Kick-off: folding hexacopter for camera inspection

Our inspection customers check roofs, masts and bridges from a van, usually with two people. They want a six-rotor drone that folds, carries a stabilised camera, and can lift one more instrument when a job needs it. We plan to build 100 a year.

Flight
- Hover for 21 minutes (0.35 h) on one pack without the extra instrument, with a fifth of the charge left. Budget 1,550 W for this.
- Lift a further payload of 3.7 kg. With it, full thrust must be at least 1.8 times the take-off weight.
- Weigh no more than 16 kg ready to fly, without that payload.
- Take off from a 2.2 m square.
- Fly in rain showers.

Transport
- Folded, stand inside a 950 mm square and under a 550 mm shelf. Folding needs no tools and leaves nothing loose.

What it must fit
- Customers' packs: 44.4 V, 16 Ah, 120 x 188 x 90 mm, 4.1 kg, with 350 mm leads and a pull loop at one end and an AS150U plug (150 A). Changing a pack needs no tools.
- Customers' instruments: flat top, four M4 on 180 x 108 mm, up to 200 mm wide and 200 mm tall.
- Camera block: 28 x 44 x 32 mm, 85 g, with a lens 25 mm across and 14 mm long. It must look straight down, 25 degrees up and 130 degrees to either side, keep the horizon level, and be isolated from rotor vibration.

Cost
- Works cost below 9,000 euros, without pack and camera.

We mill, turn, weld, print, cut and bend sheet, and assemble here. Suppliers cover mouldings, castings, forgings, extrusions, composites, rubber, springs, circuit boards and coatings.

**Design reasoning**

**What the brief sets in newtons and watts**

I budget 14.3 kg ready to fly, so 18.0 kg or 177 N with payload, and 29 N a rotor. The pack holds 44.4 x 16 = 710 Wh. Four fifths of that is 568 Wh, which gives 22 minutes at 1,550 W. One rotor alone may peak at about 110 N, so the arms are sized for 120 N. For landing I take twice the take-off weight, 353 N, or 88 N a strut.

**Rotor size: between the clock and the square**

Six 610 mm propellers sweep 1.75 m². Lifting 140 N then takes 802 W in theory, so 1,550 W leaves an overall efficiency of 0.52 for blades, motors and controllers, which is reasonable. At 460 mm the draw rises to about 2,060 W and the flight ends after 17 minutes. At 760 mm with the same 40 mm between discs, the span is 2,360 mm, too wide for the square however it is turned. With 610 mm on a 1,300 mm wheelbase it is 1,910 mm.

**Arms fold sideways**

Rigid arms would leave 1,370 mm over the pods. Arms that fold down would stand on a smaller floor, but their pods would hang about 20 mm above the ground, and thrust would work directly on the fold. So each arm folds sideways by 115 degrees about a vertical pin 288 mm out. The folded rotor lies 391 mm from the centre; with its 35 mm pod radius, everything stands in an 853 mm circle. A nylon clip on each hinge holds the neighbour's folded tube.

Thrust puts 120 N x 0.362 m = 43 N m on the hinge, but across the pin, not in the folding direction. A half lap is the open stop. A collar on an M36 x 2 thread wedges over a shallow cone formed by both halves, and the fold cannot open until the collar is 14 mm back. A lever latch would be quicker, but it needs adjusting as it wears. The collar takes up wear by turning further, and an O-ring drags on it so that it does not shake loose.

**Tubes: cost decides against carbon**

Tubes are 30 x 1 mm, 7075-T6. At the outer root bolt, 120 N x 0.537 m = 64 N m gives 124 MPa in the drilled tube alone, against a yield near 500 MPa. Carbon tubes of this size would save 0.33 kg an aircraft. The mass limit does not need that, so the cost aim picks drawn aluminium, which is simply sawn and drilled. The diameter comes from the cable: its slack lies in a spiral 26.5 mm across, which the 28 mm bore just takes.

**Rotors and blades**

A direct-drive outrunner of 170 rpm per volt needs about 0.8 N m in loaded hover and 3 N m at 6,000 rpm. It is rated for 1.4 N m. The peak takes 53 A in the windings; the controller gives 80 A. The controller lies in the milled 6061 pod under the motor, pressed by foam onto a finned cover.

Blades pivot against light friction, so they stay laid back along the folded arm and swing out under speed. At 6,000 rpm, 0.0058 kg m x (628 rad/s)² = 2.3 kN pulls on each. A pin held at one end would bend, so a 7075 hub below and a plate above hold a 6 mm shoulder screw at both ends. Blades are glass-filled nylon.

**Pack, payload and legs as one stack**

A pack on top would shade the satellite receiver, so it lies in a slotted cage under the hub. Two 7075 rails carry the cage and have the instrument's four holes. Their 108 mm spacing also sets the spacing of the struts. The rail undersides are 231 mm up. At full thrust, pack and payload bend each rail with about 1.7 N m, 49 MPa at its sunk holes.

The rails also tie the two legs together. In a level landing a 14 x 2 mm strut bends most at the upper rung: 88 N x 88 mm = 7.7 N m, or 39 MPa. The bolt there lies in the strut's neutral plane.

**Camera ball**

The camera sits in an 88 mm ball ahead of the cage. Hollow-shaft motors turn it without gears, so there is no backlash and leads run through the middle. For 120 degrees a second within 0.1 s I estimate 0.02 N m in pan and roll and under 0.01 in tilt. The motors are rated 0.12 in pan and 0.06 in the others. Hard stops lie 3 degrees past each range.

Four silicone dampers give 13 N/mm. In series with the payload plate's 16 or so, that is 7 N/mm under about 0.5 kg, or 19 Hz. The rotors turn at 46 Hz or more in hover.

**Processes for a hundred a year**

Moulds are kept for the two large shells, hub and canopy, and for plastics used many times: 1,200 blades and 600 clips a year. The hub's arm sockets are bored afterwards, which saves six slides. Gimbal shells, rungs and skid tees are printed in PA12, since tools for such small numbers would work against the cost aim. Hinges are turned and milled, flat pieces laser-cut. Seals for the leads are moulded in silicone.

**Wiring and rain**

The pack feeds a power board in the hub through its plug and two 8 AWG leads. One jacketed cable with a plug at each end serves each arm. The fold draws 22 mm x 2.0 rad = 44 mm of it, and the spiral holds 58. Folded, the cable pulls with an estimated 26 to 45 N. The plug and seal at the hub would hold that with little margin, and a plug drawn loose would stop a rotor in flight. So a tie bears on a bush on both sides of the fold: one in the pod, one at the hinge end of the inner tube. The leads' seals are slit, so cables go in with their plugs on. A foam seal closes the canopy, pods have drains, and speed and gimbal controllers are potted. A second board makes 5 V and 12 V behind fuses.

**Assembly and service**

Arms are built on the bench, where the inner tube goes on over the tied cable, then pushed into the hub, plugged in and bolted through the deck. Legs follow, then the cage with the gimbal already on it. The avionics tray lifts off whole and opens the power board while the arms stay bolted. Propellers are balanced on the bench and go on complete. The pack slides out at the rear after the plug, a thumb screw, the door and two straps.

**Check against the brief**

- 21 minutes at 1,550 W: to be tested. The estimate is 22 minutes. If the aircraft comes out at 14.7 kg, the draw passes 1,600 W and only 21 minutes are left.
- Payload of 3.7 kg: missed until the legs' through bolts (below) are in, since it hangs on the same inserts. Its holes: met. A 200 mm instrument clears the ground by 31 mm and fits between the rails' end screws, 242 mm apart.
- Thrust: 150 A against 35 A in hover gives 2.6 times the thrust, 371 N, or 2.1 times the loaded weight. To be tested.
- Mass: met at an estimated 14.3 kg against 16. The fuses and plates still to come may add about 0.4 kg before the flight time falls short.
- Take-off square: met, 1,910 of 2,200 mm.
- Folded: met, 853 mm across against 950 and 484 mm high against 550, by hand, with nothing loose. The six arms have to go round together, a little at a time.
- Showers: to be tested. Rain reaches the pack through the slotted cage. Are the customers' packs sealed? If not, the cage needs a cover.
- Pack: it fits and changes without tools. Met for a pack of the stated size and for one swollen by up to 10 mm, a twelfth of its width, which still slides out with 1 mm on each side. Posts 1 mm from its sides would jam a swollen one, and prising it out risks a fire, so they stand 6 mm off and the floor screws a little further; the straps keep the pack in the middle. Check that the pack's maker allows no more swelling than this. The 350 mm leads reach the socket: their drawn run is about 325 mm.
- Camera: the block fits as drawn, with 0.6 mm to the tilt motor's screws and 3.5 mm from lens to window. It turns 90 degrees down, 30 up and 150 to each side, with 40 of roll. The movement is met (90, 25 and 130 asked), a clear view is not: from about 15 degrees up the front rotor discs can enter the picture, and at 130 degrees to the side a leg strut stands near its middle. A clear one would take a long boom. May the pilot turn the aircraft for side views, and may discs show in upward ones?
- Isolation: to be tested. The arm behind the ball clears the cage floor by only about 2.5 mm, which the dampers' give may use up. Work out that swing before release; if it touches, the gimbal has to sit further forward.
- Cost: not costed, so the 9,000 euros are not shown. Bought parts, suppliers' work and our own hours have to be priced first. Aluminium tubes and printed gimbal parts serve it.

Weak spots:
- The folded cable's pull is only estimated. Measure it on the first arm, and see that neither tie slips along the jacket.
- A clip lets go at about 30 N. To be worked out is whether a jolt in the van exceeds this; if so, the jaws must grip deeper.
- No fuse lies in the rotors' supply; only the pack's protection board trips, on a short. One shorted arm could burn or stop all six rotors, so each arm needs its own fuse: missed. To be worked out are a fuse that carries a motor's peak of 50 A and can break the pack's short-circuit current, and its place on the power board. Check on the customers' packs that it still blows before their board trips.
- A landing on one leg first loads the inserts in the nylon hub much harder than a level one. Pack and payload hang on these inserts too and could drop: missed. Through bolts on metal plates must replace them, sized for such a landing, put in before the deck and kept clear of the aerials. To be worked out are the pull on each bolt and on the nylon round it, and plates that get past the rib between each pair of bolts.

The arm fuses and the leg's through bolts are not yet in the model that follows. Its release waits for them, for the gimbal's swing to be worked out, and for your answers on the camera's view and the packs' sealing.

design.py (build123d, millimetres) builds the pieces and their assembly, and ends with product, the parts list, where each made piece names the folder of its shop programs. Its other words: bodies: what moves as one, the first standing still; joins: how the copies of a body hold; joints: a tree, each at 0 in the pose drawn; stops: copies that meet at the end of a range; followers: pushed along until they touch; cables: drawn only; order: each copy with the way it comes from, and how far; show: about six seconds of the product at work; limbs: a latch, tab or flap that bends as part of its piece; carries: the load of its use; yearly: how many are made in a year; spec: the ratings, loads, sizes and flows of such a product; drives: what moves each axis; tools: tool points with their payload; balances: it walks, flies, swims or balances. Part 1 of 4:

FILE: design.py
"""Folding hexacopter for camera inspection. The nose points to -y; arm 1 points to +x and the others follow anticlockwise."""
import functools
import math

from build123d import *


# ---------------------------------------------------------------- layout
ARMS, WHEELBASE, ARM_Z = 6, 1300, 417
ROTOR_R = WHEELBASE / 2
ARM_ANGLES = [360 // ARMS * k for k in range(ARMS)]
TUBE_D, TUBE_WALL, TUBE_BORE = 30, 1, 30.1
PACK_VOLTS, BURST_AMPS, MOTOR_AMPS = 44.4, 150, 50
LEAD_IN = 0.5
CLEAR = {2.2: 2.5, 2.5: 2.9, 3: 3.4, 4: 4.5, 5: 5.3}  # clearance holes by screw size
SINK_D, BLIND_M3 = 6.72, 9  # countersink for ISO 10642 M3; depth of blind M3 holes
INSERT_L = {3: 6, 4: 8}  # heat-set inserts, in holes of d + 1
CLINCH_D = 4.2  # hole for M3 clinch nuts and standoffs
PILOT_D = 1.75  # for ST2.2 thread-forming screws

# ---------------------------------------------------------------- hub and canopy; heights from the arms' plane
CANOPY_PLAN = [(35, 139), (47.7, 122.6), (105.7, 89.1), (106, 49), (130, 24)]  # one quarter; the arm faces lie 130 out
CANOPY_WALL, CANOPY_RIM, CANOPY_EAVE = 2, 19.8, 28
CANOPY_SIDES = [(-5, -0.5), (CANOPY_EAVE - 0.5, 0.1), (72, 20)]  # height, inset: drafted, then leaning in
CANOPY_LINING = [(-5, 5), (35, 5.7), (72, 22.3)]
CANOPY_GROOVE = (1.8, 5)  # between the skirt and the rib that presses the seal
CANOPY_CROWN = [(0, 39), (30, 38), (58, 35.5), (69, 36.5), (85, 23), (106, 14), (140, 5)]  # x, rise over the eave
CANOPY_ROWS = [(-142, 0.06, 1.1), (-95, 0.5, 1.06), (-48, 0.85, 1.02), (0, 1, 1), (48, 0.89, 1), (95, 0.54, 1), (142, 0.06, 1)]  # y, share of the rise, flare
NOSE_FLAP = [(51, CANOPY_RIM), (38, -1)]
CANOPY_SCREWS = [(sx * x, sy * y) for x, y in ((32, 115), (90, 38)) for sx in (1, -1) for sy in (1, -1)]
CANOPY_SEAT, CANOPY_WASHER_T = 25, 0.5
HUB_INSET, HUB_BOTTOM, HUB_TOP, HUB_WALL, HUB_RIB, HUB_DRAFT = 2.5, -22, 20, 3, 1.8, 0.6
HUB_FACE, SPOT_FACE_D, HUB_FLOOR = 127, 42, HUB_BOTTOM + HUB_WALL
WELL_R, BAY_W, BAY_RIBS = 70, 44, (92, 105)  # the central well, to its flats; the bay of each arm; cross ribs in nose and tail
LEG_RECESS, LEG_RECESS_OUT = (32, 43), 5.2
CHIN_W, CHIN_DROP, CHIN_GROOVES, CHIN_PITCH = 60, 5, 7, 6
SEAL_W, SEAL_T, SEAL_SQUEEZED = 4, 3, 2
DECK_INSET, DECK_T = 8.5, 2
DECK_TOP = HUB_TOP + DECK_T
DECK_HATCH_R, DECK_WINDOW, TRAY_WINDOWS, DECK_WINDOW_D = 60, (0, -116), [(-46, -28), (46, -28)], 20
TRAY_PLAN, TRAY_T = [(38, -101), (38, -62), (72, -44), (72, 44), (38, 64), (20, 114)], 1.5  # one half
TRAY_SCREWS, TRAY_TOP = [(x, y) for x in (44, -44) for y in (51, -51)], DECK_TOP + TRAY_T
ARM_BOLTS, ARM_BOLT_HOLE, ARM_WASHER_T = (88, 113), 4.7, 1
SLEEVE_D, SLEEVE_START, SLEEVE_COLLAR_D, SLEEVE_COLLAR_L, SOCKET_D = 33.9, WELL_R - 1, 39.5, 4, 34
ROOT_CORD, ROOT_GLAND_D, ROOT_GLAND_DEPTH = 1.5, 36.25, 2  # the ring is squeezed 22% across
POWER_LEADS, CAMERA_LEADS, ARM_CABLE = (6, 4), (3, 3), (7.5, 6.3)  # diameter, distance from the middle of its seal
TUBE_SEAL_R, TUBE_SEAL_L, SEAL_SLIT, SEAL_SCARF = 128, 11, 0.6, 35
COIL_R, COIL_PITCH, COIL_QUARTERS = 9.5, 73, 11  # the arm cable's slack: 58 mm, of which the fold takes 44
FLOOR_PORTS = {"power": ((-52, -30), 20), "camera": ((0, -118), 18), "vent": ((0, 60), 6)}  # place, hole
VENT_PATCH = (19, 0.4)  # lets the barometer breathe
SEAL_GRIP, SEAL_OVER = 0.88, 0.9  # a seal's holes as a share of their leads; its rim over the hole that it fills
SEAL_BEAD, SEAL_FLANGE, SEAL_LIP, SEAL_LIPS_Z, SEAL_PILOT_L, SEAL_PILOT_OVER = 1.5, 2.5, 3.5, (5.5, 9), 3, 0.1
BOARD_T = 1.6
POWER_BOARD_R, POWER_BOARD_Z, POWER_HOLE_R, POWER_PAD_R = 40, -13.5, 39, 24
POWER_HOLE_ANGLES, POWER_TURN = (90, 210, 330), -60  # the board is turned so that its -y side faces the power seal
POWER_PORTS = {"plus": (-7, -9), "minus": (7, -9), "supply": (-14, 4)}
THROTTLE_PORT = (32.5, 30)  # radius, angle
TERMINAL_D, TERMINAL_H, TERMINAL_PIN_D, TERMINAL_THREAD, CABLE_LUG = 10, 10, 5.8, 5, (22, 7, 1.5)  # lug: length, barrel, palm
SIGNAL_PORTS = {"supply": (-22, -24), "controller": (4, -24), "throttles": (5, -12), "radio": (25, -16), "gimbal": (33, -16)}
XT60_W, XT60_H, XT60_L, XT60_NOSE, XT60_PITCH, XT60_SIGNAL = 15.6, 8.3, 13.4, 7.5, 7.2, 3.65  # XT60I plug and socket
XT60_GRIP = 11
SIGNAL_BOARD, SIGNAL_BOARD_Y, SIGNAL_HOLES, STANDOFF_L = (76, 60), -70, (66, 51), 10
AVIONICS = {"Flight controller": ((0, 8), (44, 60, 18)), "Video radio": ((-52, 14), (32, 52, 16)), "Control receiver": ((50, 14), (24, 38, 10))}
PORT_INSET, PORT_DEPTH = 5, 3
GNSS_AT, GNSS_D, GNSS_H, MOUNT_FOAM_T = (0, 88), 48, 14, 3  # the compass lies in the tail, away from the pack's leads and the converters
AERIAL, AERIAL_HOLE, AERIAL_HOLE_D = (24, 10, 0.5), (86, 72), 8  # on the hub's nylon walls, under the metal deck and outboard of the cage

# ---------------------------------------------------------------- folding hinge; x from the pivot, along the arm
PIVOT_R, PIVOT_Y, FOLD = 288, 22, 115
HINGE_H, HINGE_GAP, HINGE_BORE = 38, 22, 24
LINER_BORE, LINER_FLANGE, LINER_FLARE, LINER_NOSE, LINER_GAP, LINER_PLAY = 18, 1, (1.3, 2), (0.9, 7), 1, 0.1
ARM_BUSH_W, ARM_BUSH_L, ARM_BUSH_FLARE = 8, 7, 1.5  # the arm cable's strain relief on the hub's side of the fold: slot, length, mouth
FORK_START, FORK_SLEEVE_D, FORK_SEAT, BAND_START, BAND_END = -52, 36, -12, -14, 7
EAR_R, LUG_R, LUG_H, LAP_END, LAP_PLAY = 7, 7, 19.9, 25, 0.15
THROAT_R = (PIVOT_Y - EAR_R) / 2
GAP_START, GAP_CORNER = -8.2, 3.2
CONE_START, CONE_D, CONE_END_D = 9, 37.6, 36.4  # the taper that the collar wedges over
LOCK_D, LOCK_PITCH, LOCK_START, LOCK_END, LOCK_TURNS = 36, 2, 30, 60, 9  # M36 x 2
KNUCKLE_END, KNUCKLE_TAIL_D, TUBE_PIN_X, TUBE_PIN_D = 68, 33, 63.5, 3
COLLAR_D, COLLAR_TAPER, COLLAR_START, COLLAR_THREAD = 41, (5, 1.5), 11, 33  # two more turns take up 0.3 of wear on the cone
FLUTES, FLUTE_D, FLUTE_DEPTH, FLUTE_L = 20, 6, 0.7, 24
COLLAR_CORD = 2  # an O-ring, squeezed 15%, drags on the collar so that it can't shake loose
PEGS_X = (-44, -24)
PIVOT_D, PIVOT_L, PIVOT_THREAD, PIVOT_HEAD, BUSH_D, BUSH_L, BUSH_FLANGE = 5, 32, 4, (9, 3), 7, 5, (11, 1)
SHOULDER_SEAT, SHOULDER_THREAD_L = 2, 6  # every shoulder enters its far ear, so that no thread lies in shear
CLIP_AT, CLIP_EAR_R, CLIP_PARKED = (-6, -24.5), 6, -9
CLIP_OUT = FOLD - 90 - ARM_ANGLES[1]  # square to the folded neighbour
CLIP_REACH, CLIP_W, CLIP_STEM_H, CLIP_JAW, CLIP_WRAP, CLIP_RIB, CLIP_DRAFT = 47.3, 10, 26, 3.7, 119, 1.6, 1
CLIP_JAW_W, CLIP_HEEL, CLIP_EYE_L, CLIP_GRID, WAVE_GAP = 16, (1.5, 6), 15, (5.6, 6.1), 0.6
CLIP_BORE = TUBE_D + 0.2
CLIP_NECK = CLIP_REACH - math.sqrt((CLIP_BORE / 2 + CLIP_JAW) ** 2 - (CLIP_STEM_H / 2) ** 2)  # where the jaws leave the stem

# ---------------------------------------------------------------- motor pod; from the rotor's axis, in the arms' plane
POD_D, POD_BOTTOM, POD_TOP, POD_ROOF, POD_WALL = 70, -12, 8.5, 3.5, 2.5
CLAMP_D, CLAMP_START, CLAMP_END, CLAMP_SEAT, CLAMP_PEG_X = 36, -78, -36.5, -39, -66
CLAMP_RING, CLAMP_CHEEK = 4, (20, 14)  # the round mouth; the flat opposite the slit
PINCH_X, PINCH_Y, PINCH_EDGE, PINCH_H, PINCH_SEAT = (-69, -57), -19.5, -23.5, 12, (6.2, 5)
SLIT_W, SLIT_SAW_D, SLIT_SAW_AT = 1.5, 40, (-57, -33)
POD_PORT_D, POD_PORT_Z, POD_PORT_END = 17.5, -2, -30.5  # passes an XT60I plug
POD_BUSH_L, POD_BUSH_BORE, TIE_W, TIE_T, TIE_HEAD = 7, 9.6, 3.6, 1.2, (6.2, 6.4, 4.6)  # the arm cable's strain relief
PHASE_PORT_D, PHASE_PORT_X, PHASE_D, PHASE_PCD, PHASE_PITCH, PHASE_Z, BULLET = 11, 26, 3, 4.4, 5, -7.5, (4.5, 8)
DRAIN_D, DRAIN_R = 3, 29
COVER_T, COVER_BEVEL, COVER_SCREW_R, COVER_BOSS_R, COVER_PILOT_D, COVER_PILOT_H = 5, 3.5, 27, 4, 45.8, 1
FIN_SLOTS, FIN_PITCH, FIN_SLOT_W, FIN_DEPTH, FIN_L = 5, 6, 4, 3, 52
ESC, ESC_PAD = (29, 56, 13), (12, 48, 4)
MOTOR_H, MOTOR_PCD, PROP_PCD, SHAFT_D, SHAFT_PILOT = 26.5, 32, 23, 10, 3
STATOR_D, STATOR_Z, STATOR_H, SLOTS, POLES = 62, 5, 15, 24, 28
MOTOR_BEARING, MOTOR_BEARING_Z = (10, 22, 6), (3, 14)  # 6900

# ---------------------------------------------------------------- propeller
# At 6000 rpm a blade pulls 2.3 kN: 50 MPa at the edge of its eye, 38 on the bush, 230 in the shoulder, which hub and plate hold at both ends.
PROP_D, BLADE_PIVOT, ROOT_D, ROOT_H = 610, 28, 22, 10
ROOT_CORE = (90, 2, 2.4)  # angle, width, depth
BLADE_PIN, BLADE_BOLT, BLADE_HEAD, BLADE_BUSH_D, BLADE_WASHER, BLADE_SPRING = 6, 5, (10, 2.5), 10, (6.2, 16, 0.5), (6.3, 12, 0.5)
PROP_HUB_D, PROP_HUB_T, PROP_END_D, PROP_RIB, PROP_HUB_FLOOR = 32, 8, 17, (22, 7), 3
PROP_PILOT = (SHAFT_D + 0.05, SHAFT_PILOT + 0.5)
PROP_GAP = ROOT_H + BLADE_WASHER[2] + BLADE_SPRING[2]
PROP_PLATE_T, PROP_PLATE_SCREW_X, PROP_ACCESS_D = 3, 6.5, 6
BLADE_EDGE = 0.8  # land at the trailing edge
BLADE_CAMBER, CAMBER_RUN_IN = 0.065, (6, 55)  # share of the chord, and where it grows; a rotor lifts about 110 N at 6000 rpm and 3 N m
BLADE_CREST = [(0, 0), (0.012, 0.3), (0.05, 0.58), (0.15, 0.88), (0.32, 1), (0.6, 0.76), (0.82, 0.39), (1, 0)]  # share of the chord, share of the thickness
BLADE_ROWS = [  # x from the pivot, chord, leading edge, thickness, blade angle, rise
    (6, 17, 8.5, 5.6, 0, 0), (18, 23, 11.1, 5.4, 3.2, 0), (35, 32, 15.3, 5.1, 7.1, 0), (55, 43, 20, 4.6, 10.5, 0), (82, 50, 23, 4.4, 11, 0.1),
    (120, 47, 22, 4, 9.5, 0.5), (170, 40.7, 18.8, 3.4, 7.9, 1.2), (220, 33.7, 15.3, 2.6, 6.7, 2), (255, 27.5, 12.1, 2.1, 5.9, 2.6), (PROP_D / 2 - BLADE_PIVOT, 22, 9, 1.7, 5.5, 3)]

# ---------------------------------------------------------------- legs; lengths along the strut from the skid's axis
TRACK, SPLAY, STRUT_Y, LEG_D, LEG_WALL, LEG_BORE, LEG_SLEEVE_D = 458, 20, 54, 14, 2, 14.3, 19
SKID_L, FOOT_D, FOOT_L, FOOT_END, FOOT_BORE = 394, 22, 64, 4, 13.4
SKID_Z = FOOT_D / 2
STRUT_START, TEE_BOLT, TEE_TOP, TEE_L, LOWER_RUNG, UPPER_RUNG, PLUG_AT, LEG_SEAT = 9, 22, 34, 28, 108, 256, 346, 414
RUNG_SLEEVE_L, RUNG_BAR, RUNG_LUG, RUNG_SCREW_Y, RUNG_SLIT, RUNG_BOLT = 24, (7, 13), 10, 11.8, 2, 13.5
BRACKET_FLANGE, BRACKET_T, BRACKET_H, BRACKET_BOSS_D, BRACKET_FLOOR, BRACKET_BOLT, BRACKET_SCREW_Y, BRACKET_BORE = (42, 22), 4, 24, 20, 3, 15, 15, 14.1
PLUG_SIZE, PLUG_SOCKET_L, PLUG_GRIP_L, PLUG_NOSE, PLUG_POLE = (13, 30), 28, 18, 10, 8  # AS150U plug and socket, with the covers over their solder cups
PLUG_OUT, PLUG_MOUTH, HOLDER_WALL, HOLDER_LEDGE = 17, -2, 2.2, 2
HOLDER_PINCH = (-PLUG_OUT, PLUG_MOUTH + 9, -PLUG_SIZE[1] / 2 - 5.5)

# ---------------------------------------------------------------- battery cage
CAGE_W, CAGE_L, CAGE_Z, CAGE_PLATE_T, CAGE_PANEL_T, POST_H = 160, 202, 235, 2, 1.5, 107  # the posts stand 6 off each side of an unswollen pack
POST, POST_R, POST_GROOVE, POST_GROOVE_AT, PANEL_PLAY = 14, 9, (3, 1.8), 4, 0.6
POST_PORT_D, POST_THREAD = 3.3, 11
POST_X, POST_Y = (CAGE_W - POST) / 2, (CAGE_L - POST) / 2
CAGE_FLOOR_TOP = CAGE_Z + CAGE_PLATE_T
CAGE_TOP = CAGE_FLOOR_TOP + POST_H + CAGE_PLATE_T
VENT, VENT_PITCH = (24, 4.5), (28, 9)
RAIL_L, RAIL_W, RAIL_T, RAIL_HANG_X, RAIL_FLOOR_X, RAIL_PAYLOAD_X = 260, 18, 4, 121, 71, 90
RIM_BAR, RIM_FRONT, FINGER_NOTCH = 12, 29, (40, 32)
DOOR_W, DOOR_FLANGE, DOOR_BEND_R, DOOR_TAB, DOOR_TAB_X, DOOR_SCREW_Y, RIM_BACK = 130, 18, 1.5, 14, 35, 88, 21
BATTERY, BATTERY_PAD_T, STRAP_W, STRAP_T, STRAP_Y = (120, 188, 90), 3, 20, 1.5, 27
BATTERY_HANDLE, BATTERY_BOOT, BATTERY_BOOT_AT = (80, 3, 20), (12, 20, 8), (-48, 75)  # pull loop and lead outlet, both at the door

# ---------------------------------------------------------------- gimbal; from the ball's centre
BALL_Y, BALL_Z, BALL_D, BALL_WALL, BALL_FLAT, BALL_SPLIT, PAN_POSE = -185, 245, 88, 2, 32, -23, -9
WINDOW_D, WINDOW_T, WINDOW_Y, BEZEL_D = 30, 2, -41.5, 34
BALL_SCREWS, BALL_SCREW_FLOOR = (28, 50), 3
CAMERA, CAMERA_LENS, CAMERA_SCREW_Z = (28, 44, 32), (25, 14), 9
COOLER_W, COOLER_H, COOLER_R, COOLER_FOOT, COOLER_BASE, COOLER_SLOTS = 19, 64, 42.5, (26, 2.5), 2.5, [(-6, 4), (0, 5), (6, 4)]  # the camera's heat sink; slots: place, width
PAN_RANGE, ROLL_RANGE, TILT_RANGE, OVERRUN = 150, 40, (-30, 90), 3  # the hard stops lie so far beyond each range
PAN_STOP_R, PAN_LUG, ROLL_LUG, TILT_STOP_R, TILT_GROOVE = 23.5, (20.7, 26, 14), (18.1, 21, 8), 19, (3.5, 2.5)  # lugs: radii and length
SMALL_MOTOR, PAN_MOTOR = (35, 15, 19, 16), (40, 18, 25, 19)  # diameter, length, stator and rotor bolt circles
GIMBAL_WALL, TILT_FLOOR, MOTOR_BORE, LEAD_HOLE_D, PLATE_PORT_D = 3, 2, 6, 10, 12
CHEEK_D, CHEEK_IN, CHEEK_OUT, CHEEK_POCKET_D, CAP_T, CAP_TOP_D, CAP_SCREW_Z = 56, 33, 40, 50, 3.5, 48, 19
YOKE_H, YOKE_IN_R, YOKE_OUT_R, YOKE_SIDE, DUCT_W = 20, 45.5, 55, 42, 6
TILT_BEARING, AXLE_FLANGE, AXLE_PCD, AXLE_SHOULDER_D = (15, 24, 5), (30, 1.5), 24, 17  # 6802
TILT_SEAT_D, AXLE_D = 24.1, 14.98  # the outer ring is bonded; the inner floats, so the axle pulls out
AXLE_INSERT = (2.5, 3.5, 3)  # thread, hole, length
DRUM_D, DRUM_START, DRUM_END, ROLL_CAP_T, ROLL_CAP_SCREW_X = 39.5, 57, 77, 3, 14
PAN_Z, PAN_HUB_D, PAN_HUB_H, PAN_ARM_W = 68, 42, 11, 15
PAN_ARM = [(12, 67), (30, 67), (77, 34), (77, 17), (66, 17), (66, 29), (26, 57), (12, 57)]
PAN_DUCT = [(0, 65), (29, 65), (75.5, 32.5), (75.5, 21), (77.5, 15), (77.5, 0), (72.5, 0), (71.5, 20), (68, 30.5), (27, 59), (0, 59)]
PAYLOAD_T, DAMPER_GRID, DAMPER_D, DAMPER_NECK_D, DAMPER_LIP, DAMPER_BORE, DAMPER_WALL = 2, 54, 15, 8, (11, 2), 5, 1.2
DAMPER_H = CAGE_TOP - BALL_Z - PAN_Z - PAN_MOTOR[1] - PAYLOAD_T
PAYLOAD_SCREWS = [(x, y) for x in (45, -45) for y in (-93, -79)]

UP = (Align.CENTER, Align.CENTER, Align.MIN)
DOWN = (Align.CENTER, Align.CENTER, Align.MAX)
CUT, KEEP = Mode.SUBTRACT, Mode.INTERSECT


def polar(r, angle):
    return r * math.cos(math.radians(angle)), r * math.sin(math.radians(angle))


def bolt_circle(d, count=4, first=45):
    return [polar(d / 2, first + 360 / count * k) for k in range(count)]


def corners(w, h):
    return [(sx * w / 2, sy * h / 2) for sx, sy in ((1, 1), (-1, 1), (-1, -1), (1, -1))]


def at_z(z):
    return Plane.XY.offset(z)


def at_x(x):
    """Sketched in y and z; extrudes toward +x."""
    return Plane.YZ.offset(x)


def at_y(y):
    """Sketched in x and z; extrudes toward -y."""
    return Plane.XZ.offset(-y)


def rims(builder, d):
    return builder.edges().filter_by(GeomType.CIRCLE).filter_by(lambda e: abs(e.radius - d / 2) < 0.001)


def near(builder, *points):
    return [builder.vertices().sort_by_distance((*p, 0))[0] for p in points]


ARM = [Rot(0, 0, a) * Pos(0, 0, ARM_Z) for a in ARM_ANGLES]
LEG = [Rot(0, 0, a) * Pos(TRACK / 2, 0, SKID_Z) * Rot(0, -SPLAY, 0) for a in (0, 180)]
STRUT = [leg * Pos(0, y, 0) for leg in LEG for y in (-STRUT_Y, STRUT_Y)]
FLIP, TO_X, FROM_X, TO_Y, FROM_Y = Rot(180, 0, 0), Rot(0, 90, 0), Rot(0, -90, 0), Rot(-90, 0, 0), Rot(90, 0, 0)


# ================================================================ hub
@functools.cache
def hub_plan(inset):
    half = [(x, -y) for x, y in CANOPY_PLAN] + CANOPY_PLAN[::-1]
    with BuildSketch() as plan:
        Polygon(*half, *[(-x, -y) for x, y in half], align=None)
        if inset:
            offset(amount=-inset, kind=Kind.INTERSECTION)
    return plan.sketch


def lean(height):
    return height * math.tan(math.radians(HUB_DRAFT))


def arm_faces(r):
    return [Plane(Rot(0, 0, a) * at_x(r).location) for a in ARM_ANGLES]


LEG_SEATS = [Plane(Pos(0, 0, -ARM_Z) * strut * Pos(0, 0, LEG_SEAT)) for strut in STRUT]
AERIAL_HOLES = corners(2 * AERIAL_HOLE[0], 2 * AERIAL_HOLE[1])


def side_wall(x, y):
    """The inner face of the hub's flank beside a point, looking in."""
    a, b = (Vector(math.copysign(px, x), math.copysign(py, y)) for px, py in CANOPY_PLAN[2:4])
    inward = (b - a).normalized().rotate(Axis.Z, -math.copysign(90, x * y))
    spot = a + (b - a) * ((y - a.Y) / (b.Y - a.Y)) + inward * (HUB_INSET + HUB_WALL + lean(HUB_TOP))
    return Plane(spot, x_dir=b - a, z_dir=inward + (0, 0, lean(1))).location


def hub_tub(wall):
    """The drafted tub with its four leg recesses, as a solid; less its wall, the room inside."""
    plans = [at_z(z) * hub_plan(HUB_INSET + wall + lean(HUB_TOP - z)) for z in (HUB_BOTTOM + wall, HUB_TOP)]
    with BuildPart() as tub:
        loft(plans, ruled=True)
        for seat in LEG_SEATS:
            with BuildPart(mode=CUT):
                with BuildSketch(at_z(HUB_BOTTOM)), Locations((seat.origin.X + math.copysign(LEG_RECESS_OUT, seat.origin.X), seat.origin.Y)):
                    RectangleRounded(LEG_RECESS[0] + 2 * wall, LEG_RECESS[1] + 2 * wall, 5 + wall)
                extrude(amount=20, taper=1)
                split(bisect_by=seat.offset(wall), keep=Keep.BOTTOM)
    return tub.part


def hub_rib(start, end, thickness=HUB_RIB):
    along, depth = Vector(end) - Vector(start), HUB_TOP - HUB_FLOOR
    with BuildPart() as rib:
        with BuildSketch(Plane((*start, HUB_FLOOR), x_dir=Vector(0, 0, 1).cross(along), z_dir=along)):
            Trapezoid(thickness + 2 * lean(depth), depth, 90 - HUB_DRAFT, align=(Align.CENTER, Align.MIN))
        extrude(amount=along.length)
    return rib.part


def hub_moulding():
    skin, hollow, depth, nose = hub_tub(0), hub_tub(HUB_WALL), HUB_TOP - HUB_FLOOR, HUB_INSET - CANOPY_PLAN[0][1]
    bay = [hub_rib((WELL_R + 1, y), (HUB_FACE, y)) for y in (-BAY_W / 2, BAY_W / 2)] + [hub_rib((r, -BAY_W / 2), (r, BAY_W / 2), HUB_WALL - 0.6) for r in ARM_BOLTS]
    bay.append(hub_rib((HUB_FACE - HUB_WALL, -BAY_W / 2), (HUB_FACE - HUB_WALL, BAY_W / 2)))  # backs the seal's gland
    ribs = [hub_rib(polar(WELL_R + 12, a), polar(HUB_FACE, a)) for a in (30, 150, 210, 330)]
    for y in BAY_RIBS:
        x = (y - BAY_W) * math.tan(math.radians(30))
        ribs += [hub_rib((-x, s * y), (x, s * y)) for s in (1, -1)]
    bolts = [polar(r, a) for a in ARM_ANGLES for r in ARM_BOLTS]
    board_posts = [polar(POWER_HOLE_R, a + POWER_TURN) for a in POWER_HOLE_ANGLES]
    with BuildPart() as room:  # what the well, ribs, bulkheads and bosses leave open
        add(hollow)
        with BuildPart(mode=CUT):
            for r, draft, mode in ((WELL_R + HUB_WALL, HUB_DRAFT, Mode.ADD), (WELL_R, -HUB_DRAFT, CUT)):
                with BuildSketch(at_z(HUB_FLOOR)):
                    RegularPolygon(r, ARMS, major_radius=False, rotation=30)
                extrude(amount=depth, taper=draft, mode=mode)
        with PolarLocations(0, ARMS):
            add(bay, mode=CUT)
        add(ribs, mode=CUT)
        for places, r, h in ((bolts, 5, depth), (board_posts, 4.2, POWER_BOARD_Z - HUB_FLOOR)):
            with Locations(at_z(HUB_FLOOR)), Locations(*places):
                Cone(r, r - lean(h), h, align=UP, mode=CUT)
        for seat in LEG_SEATS:  # bosses for the slanting inserts
            with BuildPart(mode=CUT):
                with BuildSketch(at_z(HUB_BOTTOM)), Locations(tuple(seat.offset(INSERT_L[4] / 2).origin)[:2]), GridLocations(0, 2 * BRACKET_SCREW_Y, 1, 2):
                    SlotOverall(12, 9.6)
                extrude(amount=25, taper=HUB_DRAFT)
                split(bisect_by=seat.offset(INSERT_L[4]), keep=Keep.BOTTOM)
    with BuildPart() as hub:
        add(skin)
        add(room.part, mode=CUT)
        with Locations(*[seat.offset(INSERT_L[4] / 2) for seat in LEG_SEATS]), GridLocations(0, 2 * BRACKET_SCREW_Y, 1, 2), Locations(Pos(), FLIP):  # cored from both ends
            Cone(0.8, 2.4, INSERT_L[4] / 2, align=UP, mode=CUT)
        with BuildSketch(at_z(HUB_BOTTOM)), Locations((0, nose + 2.5)):  # chin
            Rectangle(CHIN_W, 4)
        extrude(amount=-CHIN_DROP, taper=6)
        with BuildSketch(at_z(HUB_BOTTOM - CHIN_DROP)), Locations((0, nose)), GridLocations(CHIN_PITCH, 0, CHIN_GROOVES, 1):  # grooves in the nose
            Rectangle(3.2, 3.8)
        extrude(amount=23, taper=1, mode=CUT)
        with Locations(at_z(HUB_BOTTOM)), Locations(*bolts):
            Cone(ARM_BOLT_HOLE / 2, ARM_BOLT_HOLE / 2 + 0.4, HUB_TOP - HUB_BOTTOM, align=UP, mode=CUT)
        with Locations(*[(*p, POWER_BOARD_Z) for p in board_posts]):
            Cylinder(2, INSERT_L[3] + 0.5, align=DOWN, mode=CUT)
        for place, hole in FLOOR_PORTS.values():
            with Locations((*place, HUB_FLOOR)):
                Cylinder(hole / 2, HUB_WALL, align=DOWN, mode=CUT)
    return hub.part


def make_hub_body():
    """The arm sockets are bored through the bulkheads after moulding, which saves six slides."""
    moulding = hub_moulding()
    with BuildPart() as hub:
        add(moulding)
        with Locations(*arm_faces(HUB_FACE)):
            Cylinder(SPOT_FACE_D / 2, 1, align=UP, mode=CUT)
            Cylinder(ROOT_GLAND_D / 2, ROOT_GLAND_DEPTH, align=DOWN, mode=CUT)
            Cylinder(SOCKET_D / 2, HUB_FACE - SLEEVE_START, align=DOWN, mode=CUT)
        with Locations(*LEG_SEATS), GridLocations(0, 2 * BRACKET_SCREW_Y, 1, 2):
            Cylinder(2.5, INSERT_L[4], align=UP, mode=CUT)
    return hub.part


def canopy_roof(drop):
    """All that lies under the creased roof, lowered by drop."""
    with BuildPart() as roof:
        for y, share, flare in CANOPY_ROWS:
            right = [(x * flare, CANOPY_EAVE + rise * share - drop) for x, rise in CANOPY_CROWN]
            side = right[2:] + [(right[-1][0], -10)]
            with BuildSketch(at_y(y)):
                with BuildLine():
                    ThreePointArc((-right[2][0], right[2][1]), right[0], right[2])
                    Polyline(*side, *[(-x, z) for x, z in side[::-1]])
                make_face()
        loft()
    return roof.part


def canopy_sides(rows):
    plans = [at_z(z) * hub_plan(inset) for z, inset in rows]
    with BuildPart() as sides:
        loft(plans, ruled=True)
    return sides.part


def canopy_rim(size):
    """All that lies over the lower edge; the nose hangs down between the front arms."""
    with BuildPart() as above:
        with BuildSketch(at_y(-100)):
            Polygon(*NOSE_FLAP[::-1], *[(-x, z) for x, z in NOSE_FLAP], align=None)
        extrude(amount=size / 2 - 100)
        with Locations((0, 0, CANOPY_RIM)):
            Box(size, size, 70, align=UP)
    return above.part


def canopy_skin():
    roof, sides = canopy_roof(0), canopy_sides(CANOPY_SIDES)
    with BuildPart() as skin:
        add(sides)
        add(roof, mode=KEEP)
        with Locations(*[(*p, CANOPY_SEAT) for p in CANOPY_SCREWS]):  # screw wells
            Cone(3.7, 4.4, 40, align=UP, mode=CUT)
    return skin.part


def canopy_room():
    lining, sides = canopy_roof(CANOPY_WALL + 0.3), canopy_sides(CANOPY_LINING)
    (width, depth), ledge = CANOPY_GROOVE, HUB_TOP + SEAL_SQUEEZED
    skirt = canopy_sides([(-5, CANOPY_WALL - 0.5), (ledge + depth, CANOPY_WALL + 0.1)])
    rib = canopy_sides([(ledge, CANOPY_WALL + width), (ledge + depth, CANOPY_WALL + width - 0.1)])
    with BuildPart() as room:
        add(skirt)
        add(rib, mode=CUT)
        with BuildPart():
            add(sides)
            add(lining, mode=KEEP)
        with Locations(*[(*p, DECK_TOP) for p in CANOPY_SCREWS]):  # screw pillars, which stand on the deck
            Cone(5.3, 6.1, 45, align=UP, mode=CUT)
            Cylinder(CLEAR[3] / 2, CANOPY_SEAT - DECK_TOP, align=UP)
    return room.part


def make_canopy():
    skin, room, rim = canopy_skin(), canopy_room(), canopy_rim(300)
    with BuildPart() as canopy:
        add(skin)
        add(rim, mode=KEEP)
        add(room, mode=CUT)
    return canopy.part


def make_body_seal():
    outside, inside = hub_plan(HUB_INSET), hub_plan(HUB_INSET + SEAL_W)
    with BuildPart() as seal:
        extrude(outside, SEAL_T)
        extrude(inside, SEAL_T, mode=CUT)
    return seal.part


def lead_ways(d, places):
    """Holes along y, each slit out to the rim, so that a lead goes in with its plugs on. The slits slant, so the squeeze shuts them."""
    with BuildSketch() as ways:
        for y in places:
            with Locations((0, y)):
                Circle(SEAL_GRIP * d / 2)
                Rectangle(SEAL_SLIT, TUBE_D / 2, SEAL_SCARF, align=(Align.CENTER, Align.MIN if y > 0 else Align.MAX))
    return ways.sketch


def floor_seal(hole, d, y):
    """Pushed into the hub's floor from below until its bead springs out; it seals two leads and takes their pull."""
    r, ways = hole / 2, lead_ways(d, (y, -y))
    with BuildPart() as seal:
        with BuildSketch(Plane.XZ):
            Polygon((0, -2), (r + SEAL_FLANGE, -2), (r + SEAL_FLANGE, 0), (r + SEAL_OVER, 0), (r + SEAL_OVER, HUB_WALL),
                    (r + SEAL_BEAD, HUB_WALL), (r + SEAL_BEAD, HUB_WALL + 0.6), (r - LEAD_IN, HUB_WALL + 3), (0, HUB_WALL + 3), align=None)
        revolve(axis=Axis.Z)
        extrude(ways, hole, both=True, mode=CUT)
    return seal.part


def make_power_seal():
    return floor_seal(FLOOR_PORTS["power"][1], *POWER_LEADS)


def make_camera_seal():
    return floor_seal(FLOOR_PORTS["camera"][1], *CAMERA_LEADS)


def make_tube_seal():
    """Two tapered lips shut the inner tube, so that rain from an open hinge stays out of the hub; the band behind them keeps the seal square."""
    bore, ways = TUBE_D / 2 - TUBE_WALL, lead_ways(ARM_CABLE[0], ARM_CABLE[1:])
    crest, root = bore + SEAL_OVER, bore + SEAL_OVER - SEAL_LIP
    with BuildPart() as seal:
        with BuildSketch(Plane.XZ):
            Rectangle(root, TUBE_SEAL_L, align=Align.MIN)
            Rectangle(bore + SEAL_PILOT_OVER, SEAL_PILOT_L, align=Align.MIN)
            with Locations(*[(0, z) for z in SEAL_LIPS_Z]):
                Polygon((root, -1), (crest, -0.4), (crest, 0.4), (root, 1), align=None)
        revolve(axis=Axis.Z)
        chamfer(seal.edges().sort_by(Axis.Z)[0], LEAD_IN)
        extrude(ways, TUBE_SEAL_L, mode=CUT)
    return seal.part


def make_avionics_tray():
    """Lifts off with all that it carries and opens the well, while the arms stay bolted."""
    with BuildPart() as tray:
        with BuildSketch() as sheet:
            Polygon(*TRAY_PLAN, *[(-x, y) for x, y in TRAY_PLAN[::-1]], align=None)
            fillet(sheet.vertices(), 4)
            with Locations(*TRAY_SCREWS):
                Circle(CLEAR[3] / 2, mode=CUT)
            with Locations((0, SIGNAL_BOARD_Y)), Locations(*corners(*SIGNAL_HOLES)):
                Circle(CLINCH_D / 2, mode=CUT)
            with Locations(*TRAY_WINDOWS):
                Circle(DECK_WINDOW_D / 2, mode=CUT)
        extrude(amount=TRAY_T)
    return tray.part


def make_deck():
    plan = hub_plan(DECK_INSET)
    with BuildPart() as deck:
        with BuildSketch() as sheet:
            add(plan)
            RegularPolygon(DECK_HATCH_R, ARMS, major_radius=False, rotation=30, mode=CUT)
            fillet(sheet.vertices(), 4)
            with Locations(*[polar(r, a) for a in ARM_ANGLES for r in ARM_BOLTS]):
                Circle(ARM_BOLT_HOLE / 2, mode=CUT)
            with Locations(*CANOPY_SCREWS, *TRAY_SCREWS):
                Circle(CLINCH_D / 2, mode=CUT)
            with Locations(DECK_WINDOW):
                Circle(DECK_WINDOW_D / 2, mode=CUT)
            with Locations(*AERIAL_HOLES):
                Circle(AERIAL_HOLE_D / 2, mode=CUT)
        extrude(amount=DECK_T)
    return deck.part


def make_power_board():
    with BuildPart() as board:
        with BuildSketch():
            RegularPolygon(POWER_BOARD_R, ARMS, major_radius=False, rotation=30)
            with Locations(*[polar(POWER_HOLE_R, a) for a in POWER_HOLE_ANGLES]):
                Circle(1.6, mode=CUT)
            with Locations(POWER_PORTS["plus"], POWER_PORTS["minus"]):  # for the pack's terminals
                Circle(TERMINAL_PIN_D / 2 + 0.1, mode=CUT)
            with PolarLocations(POWER_PAD_R, ARMS), GridLocations(0, XT60_PITCH, 1, 2):
                Circle(1.35, mode=CUT)
            with PolarLocations(POWER_PAD_R + XT60_SIGNAL, ARMS):
                SlotOverall(2, 1, rotation=90, mode=CUT)
        extrude(amount=BOARD_T)
    return board.part


def make_signal_board():
    with BuildPart() as board:
        with BuildSketch():
            Rectangle(*SIGNAL_BOARD)
            with Locations(*corners(*SIGNAL_HOLES)):
                Circle(1.6, mode=CUT)
        extrude(amount=BOARD_T)
    return board.part


# ================================================================ arms
def make_root_sleeve():
    length = HUB_FACE - SLEEVE_START
    with BuildPart() as sleeve:
        Cylinder(SLEEVE_D / 2, length, align=UP)
        with Locations((0, 0, length)):
            Cylinder(SLEEVE_COLLAR_D / 2, SLEEVE_COLLAR_L, align=UP)
        Hole(TUBE_BORE / 2)
        chamfer(sleeve.edges().group_by(Axis.Z)[0] + sleeve.edges().group_by(Axis.Z)[-1], LEAD_IN)
        with Locations(*[Pos(0, 0, r - SLEEVE_START) * TO_X for r in ARM_BOLTS]):
            Hole(2.1)
    return sleeve.part


INNER_TUBE = (TUBE_D, TUBE_WALL, PIVOT_R + FORK_SEAT - LINER_FLANGE - SLEEVE_START,
              [(r - SLEEVE_START, 4.2, 0, True) for r in ARM_BOLTS] + [(PIVOT_R + x - SLEEVE_START, 3.2, a, True) for x in PEGS_X for a in (0, 90)])
OUTER_START = PIVOT_R + LOCK_START + LINER_FLANGE
OUTER_TUBE = (TUBE_D, TUBE_WALL, ROTOR_R + CLAMP_SEAT - OUTER_START,
              [(PIVOT_R + TUBE_PIN_X - OUTER_START, 3.1, 0, True), (ROTOR_R + CLAMP_PEG_X - OUTER_START, 3.2, 180, False)])
STRUT_BOLTS = [(TEE_BOLT, 0), (UPPER_RUNG + RUNG_BOLT, 90), (LEG_SEAT - BRACKET_BOLT, 0)]  # where a landing bends the strut most, the bolt lies in its neutral plane
STRUT_TUBE = (LEG_D, LEG_WALL, LEG_SEAT - BRACKET_FLOOR - STRUT_START, [(s - STRUT_START, 3.2, angle, True) for s, angle in STRUT_BOLTS])
SKID_TUBE = (LEG_D, LEG_WALL, SKID_L, [(SKID_L / 2 + y, 3.2, 0, True) for y in (-STRUT_Y, STRUT_Y)])


def drilled_tube(d, wall, length, holes):
    with BuildPart() as tube:
        Cylinder(d / 2, length, align=UP)
        Hole(d / 2 - wall)
        for z, size, angle, through in holes:
            with Locations(Pos(0, 0, z) * Rot(0, 0, angle) * TO_X * Pos(0, 0, d)):
                Cylinder(size / 2, 2 * d if through else d, align=DOWN, mode=CUT)
    return tube.part


def make_inner_tube():
    return drilled_tube(*INNER_TUBE)


def make_outer_tube():
    return drilled_tube(*OUTER_TUBE)


def fork_plan():
    """The band from above: the pivot's ear, the throat that takes the knuckle, and the clip's ear."""
    half, (clip_x, clip_y) = HINGE_H / 2, CLIP_AT
    with BuildSketch() as plan:
        Polygon((BAND_START, -half - 4), (clip_x - CLIP_EAR_R + 0.4, clip_y - 2), (clip_x + 2.8, clip_y - CLIP_EAR_R + 0.7), (BAND_END, clip_y), (BAND_END, 0), (0, 0),
                (0, PIVOT_Y), (-4.9, PIVOT_Y + 4.9), (BAND_START, half), align=None)
        with Locations((0, PIVOT_Y)):
            Circle(EAR_R)
        with Locations(CLIP_AT):
            Circle(CLIP_EAR_R)
        with Locations((0, THROAT_R)):
            Circle(THROAT_R, mode=CUT)
    return plan.sketch


def make_hinge_fork():
    plan = fork_plan()
    with BuildPart() as fork:
        with BuildSketch():  # the tongue: half of the lock's cone
            Polygon((BAND_END, 0), (LAP_END, 0), (LAP_END, CONE_END_D / 2), (CONE_START, CONE_D / 2), (BAND_END, CONE_D / 2), align=None)
        revolve(axis=Axis.X)
        split(bisect_by=Plane.XZ)
        extrude(plan, HINGE_H / 2, both=True)
        with Locations(at_x(FORK_START)):
            Cylinder(FORK_SLEEVE_D / 2, BAND_START - FORK_START, align=UP)
            Cylinder(TUBE_BORE / 2, FORK_SEAT - FORK_START, align=UP, mode=CUT)
            Cylinder(HINGE_BORE / 2, LAP_END - FORK_START, align=UP, mode=CUT)
        chamfer(fork.edges().group_by(Axis.X)[0], LEAD_IN)
        with BuildSketch(at_y(THROAT_R)), Locations((GAP_START, 0)):  # gap for the knuckle
            RectangleRounded(HINGE_H, HINGE_GAP, GAP_CORNER, align=(Align.MIN, Align.CENTER))
        extrude(amount=-HINGE_H, mode=CUT)
        with BuildSketch(at_y(-HINGE_H / 2)):  # gap for the clip
            Rectangle(HINGE_H, HINGE_GAP)
        extrude(amount=HINGE_H, mode=CUT)
        with Locations(at_z(HINGE_H / 2 - PIVOT_L)), Locations((0, PIVOT_Y), CLIP_AT):  # shoulder screws: reamed above, seated and tapped below
            Cylinder(PIVOT_D / 2 + 0.015, HINGE_H, align=UP, mode=CUT)
            Cylinder(PIVOT_THREAD / 2, HINGE_H, align=DOWN, mode=CUT)
        with Locations(*[Pos(x, 0, 0) * Rot(a, 0, 0) for x in PEGS_X for a in (0, 90)]):
            Hole(1.5)
    return fork.part


def knuckle_plan(lug):
    """The block that lies in the fork's throat, from above; with the lug that reaches the pivot."""
    r = THROAT_R - LAP_PLAY
    with BuildSketch() as plan:
        with Locations((0, r + LAP_PLAY / 2)):
            Circle(r + LAP_PLAY / 2)
        split(bisect_by=Plane.YZ, keep=Keep.BOTTOM)
        Rectangle(BAND_END, 2 * r + LAP_PLAY, align=Align.MIN)
        if lug:
            with Locations((0, PIVOT_Y)):
                Circle(LUG_R)
            Polygon((-LUG_R, THROAT_R), (BAND_END, THROAT_R), (BAND_END, 2 * THROAT_R), (LUG_R, PIVOT_Y), (-LUG_R, PIVOT_Y), align=None)
    return plan.sketch


KNUCKLE_PROFILE = [(BAND_END, CONE_D / 2), (CONE_START, CONE_D / 2), (LAP_END, CONE_END_D / 2), (LAP_END + 1, CONE_END_D / 2 - 0.1), (LAP_END + 1, KNUCKLE_TAIL_D / 2),
                   (LOCK_START, KNUCKLE_TAIL_D / 2), (LOCK_START, LOCK_D / 2), (LOCK_END - 1.5, LOCK_D / 2), (LOCK_END, KNUCKLE_TAIL_D / 2),
                   (KNUCKLE_END - LEAD_IN, KNUCKLE_TAIL_D / 2), (KNUCKLE_END, KNUCKLE_TAIL_D / 2 - LEAD_IN)]


def make_hinge_knuckle():
    block, lug = knuckle_plan(False), knuckle_plan(True)
    with BuildPart() as knuckle:
        with BuildSketch():
            Polygon((BAND_END, 0), (KNUCKLE_END, 0), *KNUCKLE_PROFILE[::-1], align=None)
        revolve(axis=Axis.X)
        with Locations((LAP_END + LAP_PLAY, 0)):  # the half lap
            Box(HINGE_H, HINGE_H, 2 * HINGE_H, align=(Align.MAX, Align.MAX, Align.CENTER), mode=CUT)
        extrude(block, HINGE_H / 2, both=True)
        extrude(lug, LUG_H / 2, both=True)
        with Locations(at_y(2 * THROAT_R - LAP_PLAY)), Locations((BAND_END, 0)), GridLocations(0, LUG_H + 6, 1, 2):  # run-out of the cutter
            Cylinder(3, EAR_R, align=DOWN, mode=CUT)
        with Locations(at_x(KNUCKLE_END)):
            Cylinder(TUBE_BORE / 2, KNUCKLE_END - LOCK_START, align=DOWN, mode=CUT)
            Cylinder(HINGE_BORE / 2, KNUCKLE_END + PIVOT_Y, align=DOWN, mode=CUT)
        chamfer(rims(knuckle, TUBE_BORE).sort_by(Axis.X)[-1], LEAD_IN)
        with Locations((0, PIVOT_Y)):
            Hole(BUSH_D / 2)
        with Locations((TUBE_PIN_X, 0)):
            Hole(TUBE_PIN_D / 2)
    return knuckle.part


def liner_profile(length, nose):
    """Outside and inside, as (radius, height), from the mouth back to the flange."""
    out, flange, bore, (flare, run_in) = HINGE_BORE / 2 - LINER_PLAY, TUBE_D / 2 - LINER_PLAY, LINER_BORE / 2, LINER_FLARE
    return ([(out - nose[0], length), (out, length - nose[1]), (out, 0), (flange, 0), (flange, -LINER_FLANGE)],
            [(bore + flare, length), (bore, length - run_in), (bore, run_in - LINER_FLANGE), (bore + flare, -LINER_FLANGE)])


FORK_LINER = liner_profile(-LUG_R - LINER_GAP - FORK_SEAT, (LEAD_IN, LEAD_IN))
KNUCKLE_LINER = liner_profile(LOCK_START + LUG_R, LINER_NOSE)


def liner(outside, inside):
    """The tube's end traps its flange. The two meet mouth to mouth and keep the cable off the metal edges and out of the half lap."""
    with BuildPart() as part:
        with BuildSketch(Plane.XZ):
            Polygon(*outside[::-1], *inside, align=None)
        revolve(axis=Axis.Z)
    return part.part


def make_fork_liner():
    return liner(*FORK_LINER)


def make_knuckle_liner():
    return liner(*KNUCKLE_LINER)


def make_arm_bush():
    """Slotted, so that it goes onto the arm's cable with the plugs on. Its flared end lies against the fork liner; a tie bears on the other end."""
    with BuildPart() as bush:
        Cylinder(TUBE_D / 2 - TUBE_WALL + 0.025, ARM_BUSH_L, align=UP)  # 0.05 tight in the tube
        with BuildSketch():
            Circle(ARM_BUSH_W / 2)
            Rectangle(ARM_BUSH_W, TUBE_D, align=(Align.CENTER, Align.MIN))
        extrude(amount=ARM_BUSH_L, mode=CUT)
        with Locations((0, 0, ARM_BUSH_L)):
            Cone(ARM_BUSH_W / 2, ARM_BUSH_W / 2 + ARM_BUSH_FLARE, ARM_BUSH_FLARE, align=DOWN, mode=CUT)
    return bush.part


COLLAR_L, CONE_SLOPE = LOCK_END - COLLAR_START, (CONE_D - CONE_END_D) / 2 / (LAP_END - CONE_START)
COLLAR_MOUTH_R, FLUTE_R = CONE_D / 2 - CONE_SLOPE * (COLLAR_START - CONE_START), (COLLAR_D + FLUTE_D) / 2 - FLUTE_DEPTH
COLLAR_OUTSIDE = [(COLLAR_D / 2 - LEAD_IN, 0), (COLLAR_D / 2, LEAD_IN), (COLLAR_D / 2, COLLAR_L - COLLAR_TAPER[0]), (COLLAR_D / 2 - COLLAR_TAPER[1], COLLAR_L)]
COLLAR_INSIDE = [(COLLAR_MOUTH_R + LEAD_IN, 0), (COLLAR_MOUTH_R - CONE_SLOPE * LEAD_IN, LEAD_IN), (CONE_END_D / 2, LAP_END - COLLAR_START),
                 (CONE_END_D / 2, COLLAR_THREAD - COLLAR_START), (LOCK_D / 2, COLLAR_THREAD - COLLAR_START), (LOCK_D / 2, COLLAR_L)]


def make_lock_collar():
    """Thread and cone run in PTFE paste."""
    with BuildPart() as collar:
        with BuildSketch(Plane.XZ):
            Polygon(*COLLAR_OUTSIDE, *COLLAR_INSIDE[::-1], align=None)
        revolve(axis=Axis.Z)
        with Locations((0, 0, COLLAR_L)), PolarLocations(FLUTE_R, FLUTES):
            Cylinder(FLUTE_D / 2, FLUTE_L, align=DOWN, mode=CUT)
    return collar.part

def make_arm_clip():
    """Swivels on the fork about z until its heel meets the fork; its jaws then hold the folded neighbour's tube."""
    heel = [Vector(-back, -CLIP_AT[1] - HINGE_H / 2).rotate(Axis.Z, -CLIP_OUT) for back in CLIP_HEEL]
    low, high, stem, r, lip = -HINGE_GAP / 2, HINGE_GAP / 2 - WAVE_GAP, CLIP_STEM_H / 2, CLIP_BORE / 2, (6, 2)
    inner, outer = (Vector(CLIP_REACH, 0) + polar(size, 180 - CLIP_WRAP) for size in (r, r + CLIP_JAW))
    pitch_x, pitch_z = CLIP_GRID
    with BuildPart() as clip:
        with BuildSketch(Plane.XZ, mode=Mode.PRIVATE) as side:
            with BuildLine():
                Line((CLIP_EYE_L + 1.5, stem), (CLIP_NECK, stem))
                RadiusArc((CLIP_NECK, stem), outer, r + CLIP_JAW)
                Polyline(outer, outer + (lip[0] - 1, lip[1] - 0.5), inner + lip, inner)
                mirror(about=Plane.XZ)
                ThreePointArc(inner, (CLIP_REACH - r, 0), (inner.X, -inner.Y))
                Polyline((CLIP_EYE_L + 1.5, stem), (CLIP_EYE_L, high), (-CLIP_W, high), (-CLIP_W, low), (CLIP_EYE_L, low), (CLIP_EYE_L + 1.5, -stem))
            make_face()
        extrude(side.sketch, CLIP_JAW_W / 2, dir=(0, -1, 0), taper=CLIP_DRAFT)
        with BuildSketch(at_y(-CLIP_W / 2)):  # the stem is narrower than the jaws
            Rectangle(2 * CLIP_REACH, 2 * CLIP_STEM_H)
            with Locations((CLIP_REACH, 0)):
                Circle(r + CLIP_JAW, mode=CUT)
        extrude(amount=CLIP_W, mode=CUT)
        with BuildSketch(at_y(-CLIP_W / 2)):  # cored grid
            for x, columns, rows, cells in ((2 * pitch_x, 2, 3, 1), (3.5 * pitch_x, 1, 4, 1), (5 * pitch_x, 1, 4, 2)):
                with Locations((x, 0)), GridLocations(pitch_x, pitch_z, columns, rows):
                    Rectangle(cells * pitch_x - CLIP_RIB, pitch_z - CLIP_RIB)
            with Locations((CLIP_REACH, 0)):
                Circle(r + CLIP_JAW + 0.1, mode=CUT)
        extrude(amount=1 - CLIP_W / 2, taper=CLIP_DRAFT, mode=CUT)
        mirror(about=Plane.XZ)
        with BuildSketch():  # eye and heel
            Rectangle(2 * CLIP_W, 2 * CLIP_W, align=(Align.MAX, Align.CENTER))
            Polygon((0, CLIP_W / 2), *heel, *[(p.X, -p.Y) for p in heel[::-1]], (0, -CLIP_W / 2), align=None, mode=CUT)
            Circle(PIVOT_D / 2 + 0.1)
        extrude(amount=HINGE_GAP, both=True, mode=CUT)
    return clip.part


# ================================================================ pods and propellers
def pod_room():
    with BuildSketch() as room:
        Circle(POD_D / 2 - POD_WALL)
        with PolarLocations(COVER_SCREW_R + 5, 4, 45):
            SlotCenterToCenter(10, 2 * COVER_BOSS_R, mode=CUT)
        fillet([v for v in room.vertices() if Vector(v).length > COVER_SCREW_R + 3], 3.5)
    return room.sketch


def pod_plan():
    with BuildSketch() as plan:
        Circle(POD_D / 2)
        with Locations((0, PINCH_EDGE)):
            Rectangle(-CLAMP_END, CLAMP_CHEEK[0] - PINCH_EDGE, align=(Align.MAX, Align.MIN))
        fillet(near(plan, (-29, CLAMP_CHEEK[0]), (-26, PINCH_EDGE)), 6.5)
    return plan.sketch


def clamp_section():
    with BuildSketch() as section:
        Circle(CLAMP_D / 2)
        Polygon(polar(CLAMP_D / 2, 118), (PINCH_EDGE, PINCH_H / 2), (PINCH_EDGE, -PINCH_H / 2), polar(CLAMP_D / 2, -118), align=None)
        Polygon(polar(CLAMP_D / 2, -48), (CLAMP_CHEEK[0], -CLAMP_CHEEK[1] / 2), (CLAMP_CHEEK[0], CLAMP_CHEEK[1] / 2), polar(CLAMP_D / 2, 48), align=None)
    return section.sketch


def make_pod_housing():
    plan, room, section = pod_plan(), pod_room(), clamp_section()
    with BuildPart() as pod:
        extrude(at_z(POD_BOTTOM) * plan, POD_TOP - POD_BOTTOM)
        extrude(at_z(POD_BOTTOM) * room, POD_TOP - POD_BOTTOM - POD_ROOF, mode=CUT)
        extrude(at_x(CLAMP_START + CLAMP_RING) * section, CLAMP_END - CLAMP_START - CLAMP_RING)
        with Locations(at_x(CLAMP_START)):
            Cylinder(CLAMP_D / 2, CLAMP_RING, align=UP)
            Cylinder(TUBE_BORE / 2, CLAMP_SEAT - CLAMP_START, align=UP, mode=CUT)
            with Locations((0, POD_PORT_Z)):
                Cylinder(POD_PORT_D / 2, POD_PORT_END - CLAMP_START, align=UP, mode=CUT)
        chamfer(rims(pod, TUBE_BORE).sort_by(Axis.X)[0], LEAD_IN)
        with BuildSketch(), Locations((SLIT_SAW_AT[0] - 20, SLIT_SAW_AT[1])):
            SlotCenterToCenter(40, SLIT_SAW_D)
        extrude(amount=SLIT_W / 2, both=True, mode=CUT)
        with Locations(*[(x, PINCH_Y) for x in PINCH_X]):
            Cylinder(CLEAR[3] / 2, PINCH_H, align=UP, mode=CUT)
            Cylinder(1.5, PINCH_H, align=DOWN, mode=CUT)
            with Locations((0, 0, PINCH_SEAT[1])):
                Cylinder(PINCH_SEAT[0] / 2, PINCH_H, align=UP, mode=CUT)
        with Locations((CLAMP_PEG_X, 0)):
            Cylinder(1.5, CLAMP_D, align=UP, mode=CUT)
        with Locations(*bolt_circle(MOTOR_PCD)):  # motor base: four M4 on 32
            Hole(CLEAR[4] / 2)
        with Locations((PHASE_PORT_X, 0)):
            Hole(PHASE_PORT_D / 2)
        with Locations(at_z(POD_BOTTOM)), Locations(*bolt_circle(2 * COVER_SCREW_R)):
            Cylinder(1.5, BLIND_M3, align=UP, mode=CUT)
    return pod.part


def make_pod_cover():
    with BuildPart() as cover:
        Cylinder(POD_D / 2, COVER_T, align=DOWN)
        chamfer(cover.edges().sort_by(Axis.Z)[0], COVER_BEVEL)
        Cylinder(COVER_PILOT_D / 2, COVER_PILOT_H, align=UP)
        with BuildSketch(at_z(-COVER_T)), GridLocations(0, FIN_PITCH, 1, FIN_SLOTS):  # cooling fins
            SlotOverall(FIN_L, FIN_SLOT_W)
        extrude(amount=FIN_DEPTH, mode=CUT)
        with PolarLocations(DRAIN_R, 2):  # a drain under each bay of plugs
            Hole(DRAIN_D / 2)
        with Locations(Pos(0, 0, -COVER_T) * FLIP), Locations(*bolt_circle(2 * COVER_SCREW_R)):
            CounterSinkHole(CLEAR[3] / 2, SINK_D / 2, counter_sink_angle=90)
    return cover.part


def make_pod_pad():
    """Sticks the speed controller under the pod's roof and presses it onto the cover, which lifts off alone."""
    with BuildPart() as pad:
        with BuildSketch():
            RectangleRounded(*ESC_PAD[:2], 2)
        extrude(amount=ESC_PAD[2])
    return pad.part


def lozenge(d):
    """A middle circle of d and the two blade eyes, joined by tangents."""
    slant = math.degrees(math.asin((d - PROP_END_D) / 2 / BLADE_PIVOT))
    (ax, ay), (bx, by) = polar(d / 2, slant), polar(PROP_END_D / 2, slant)
    with BuildSketch() as outline:
        with BuildLine():
            for s in (1, -1):
                ThreePointArc((s * ax, -ay), (s * d / 2, 0), (s * ax, ay))
                ThreePointArc((bx, s * (BLADE_PIVOT + by)), (0, s * (BLADE_PIVOT + PROP_END_D / 2)), (-bx, s * (BLADE_PIVOT + by)))
                for t in (1, -1):
                    Line((s * ax, t * ay), (s * bx, t * (BLADE_PIVOT + by)))
        make_face()
    return outline.sketch


def make_propeller_hub():
    plan = lozenge(PROP_HUB_D)
    with BuildPart() as hub:
        extrude(plan, PROP_HUB_T, dir=(0, 0, 1))
        with BuildSketch(at_z(PROP_HUB_T)):
            SlotOverall(*PROP_RIB)
        extrude(amount=PROP_GAP)
        Cylinder(PROP_PILOT[0] / 2, PROP_PILOT[1], align=UP, mode=CUT)
        chamfer(rims(hub, PROP_PILOT[0]).sort_by(Axis.Z)[0], 0.3)
        with Locations(at_z(PROP_HUB_FLOOR)), Locations(*bolt_circle(PROP_PCD)):  # propeller seat: four M3 on 23
            Cylinder(PROP_ACCESS_D / 2, PROP_HUB_T, align=UP, mode=CUT)
            Hole(CLEAR[3] / 2)
        with Locations(at_z(PROP_HUB_T)), GridLocations(0, 2 * BLADE_PIVOT, 1, 2):
            CounterBoreHole(BLADE_BOLT / 2, BLADE_PIN / 2, SHOULDER_SEAT)
        with Locations(at_z(PROP_HUB_T + PROP_GAP)), GridLocations(2 * PROP_PLATE_SCREW_X, 0, 2, 1):
            Cylinder(1.5, BLIND_M3, align=DOWN, mode=CUT)
    return hub.part


def make_propeller_plate():
    plan = lozenge(PROP_HUB_D)
    with BuildPart() as plate:
        extrude(plan, PROP_PLATE_T, dir=(0, 0, 1))
        with GridLocations(0, 2 * BLADE_PIVOT, 1, 2):
            Hole(BLADE_PIN / 2)
        with Locations(*bolt_circle(PROP_PCD)):  # the screws to the motor pass here, so a balanced propeller goes on whole
            Hole(PROP_ACCESS_D / 2)
        with Locations(at_z(PROP_PLATE_T)), GridLocations(2 * PROP_PLATE_SCREW_X, 0, 2, 1):
            CounterSinkHole(CLEAR[3] / 2, SINK_D / 2, counter_sink_angle=90)
    return plate.part


def blade_line(row, side):
    """Points (y, z) of a section's back (side 1), face (-1) or cambered middle line (0)."""
    (x, chord, lead, thick, angle, rise), (start, full) = row, CAMBER_RUN_IN
    camber, slope = BLADE_CAMBER * chord * min(max((x - start) / (full - start), 0), 1), math.tan(math.radians(angle))
    return [(lead - u * chord, rise + (lead - u * chord) * slope + 4 * u * (1 - u) * camber + side * (t * thick + (1 - t) * u * BLADE_EDGE) / 2) for u, t in BLADE_CREST]
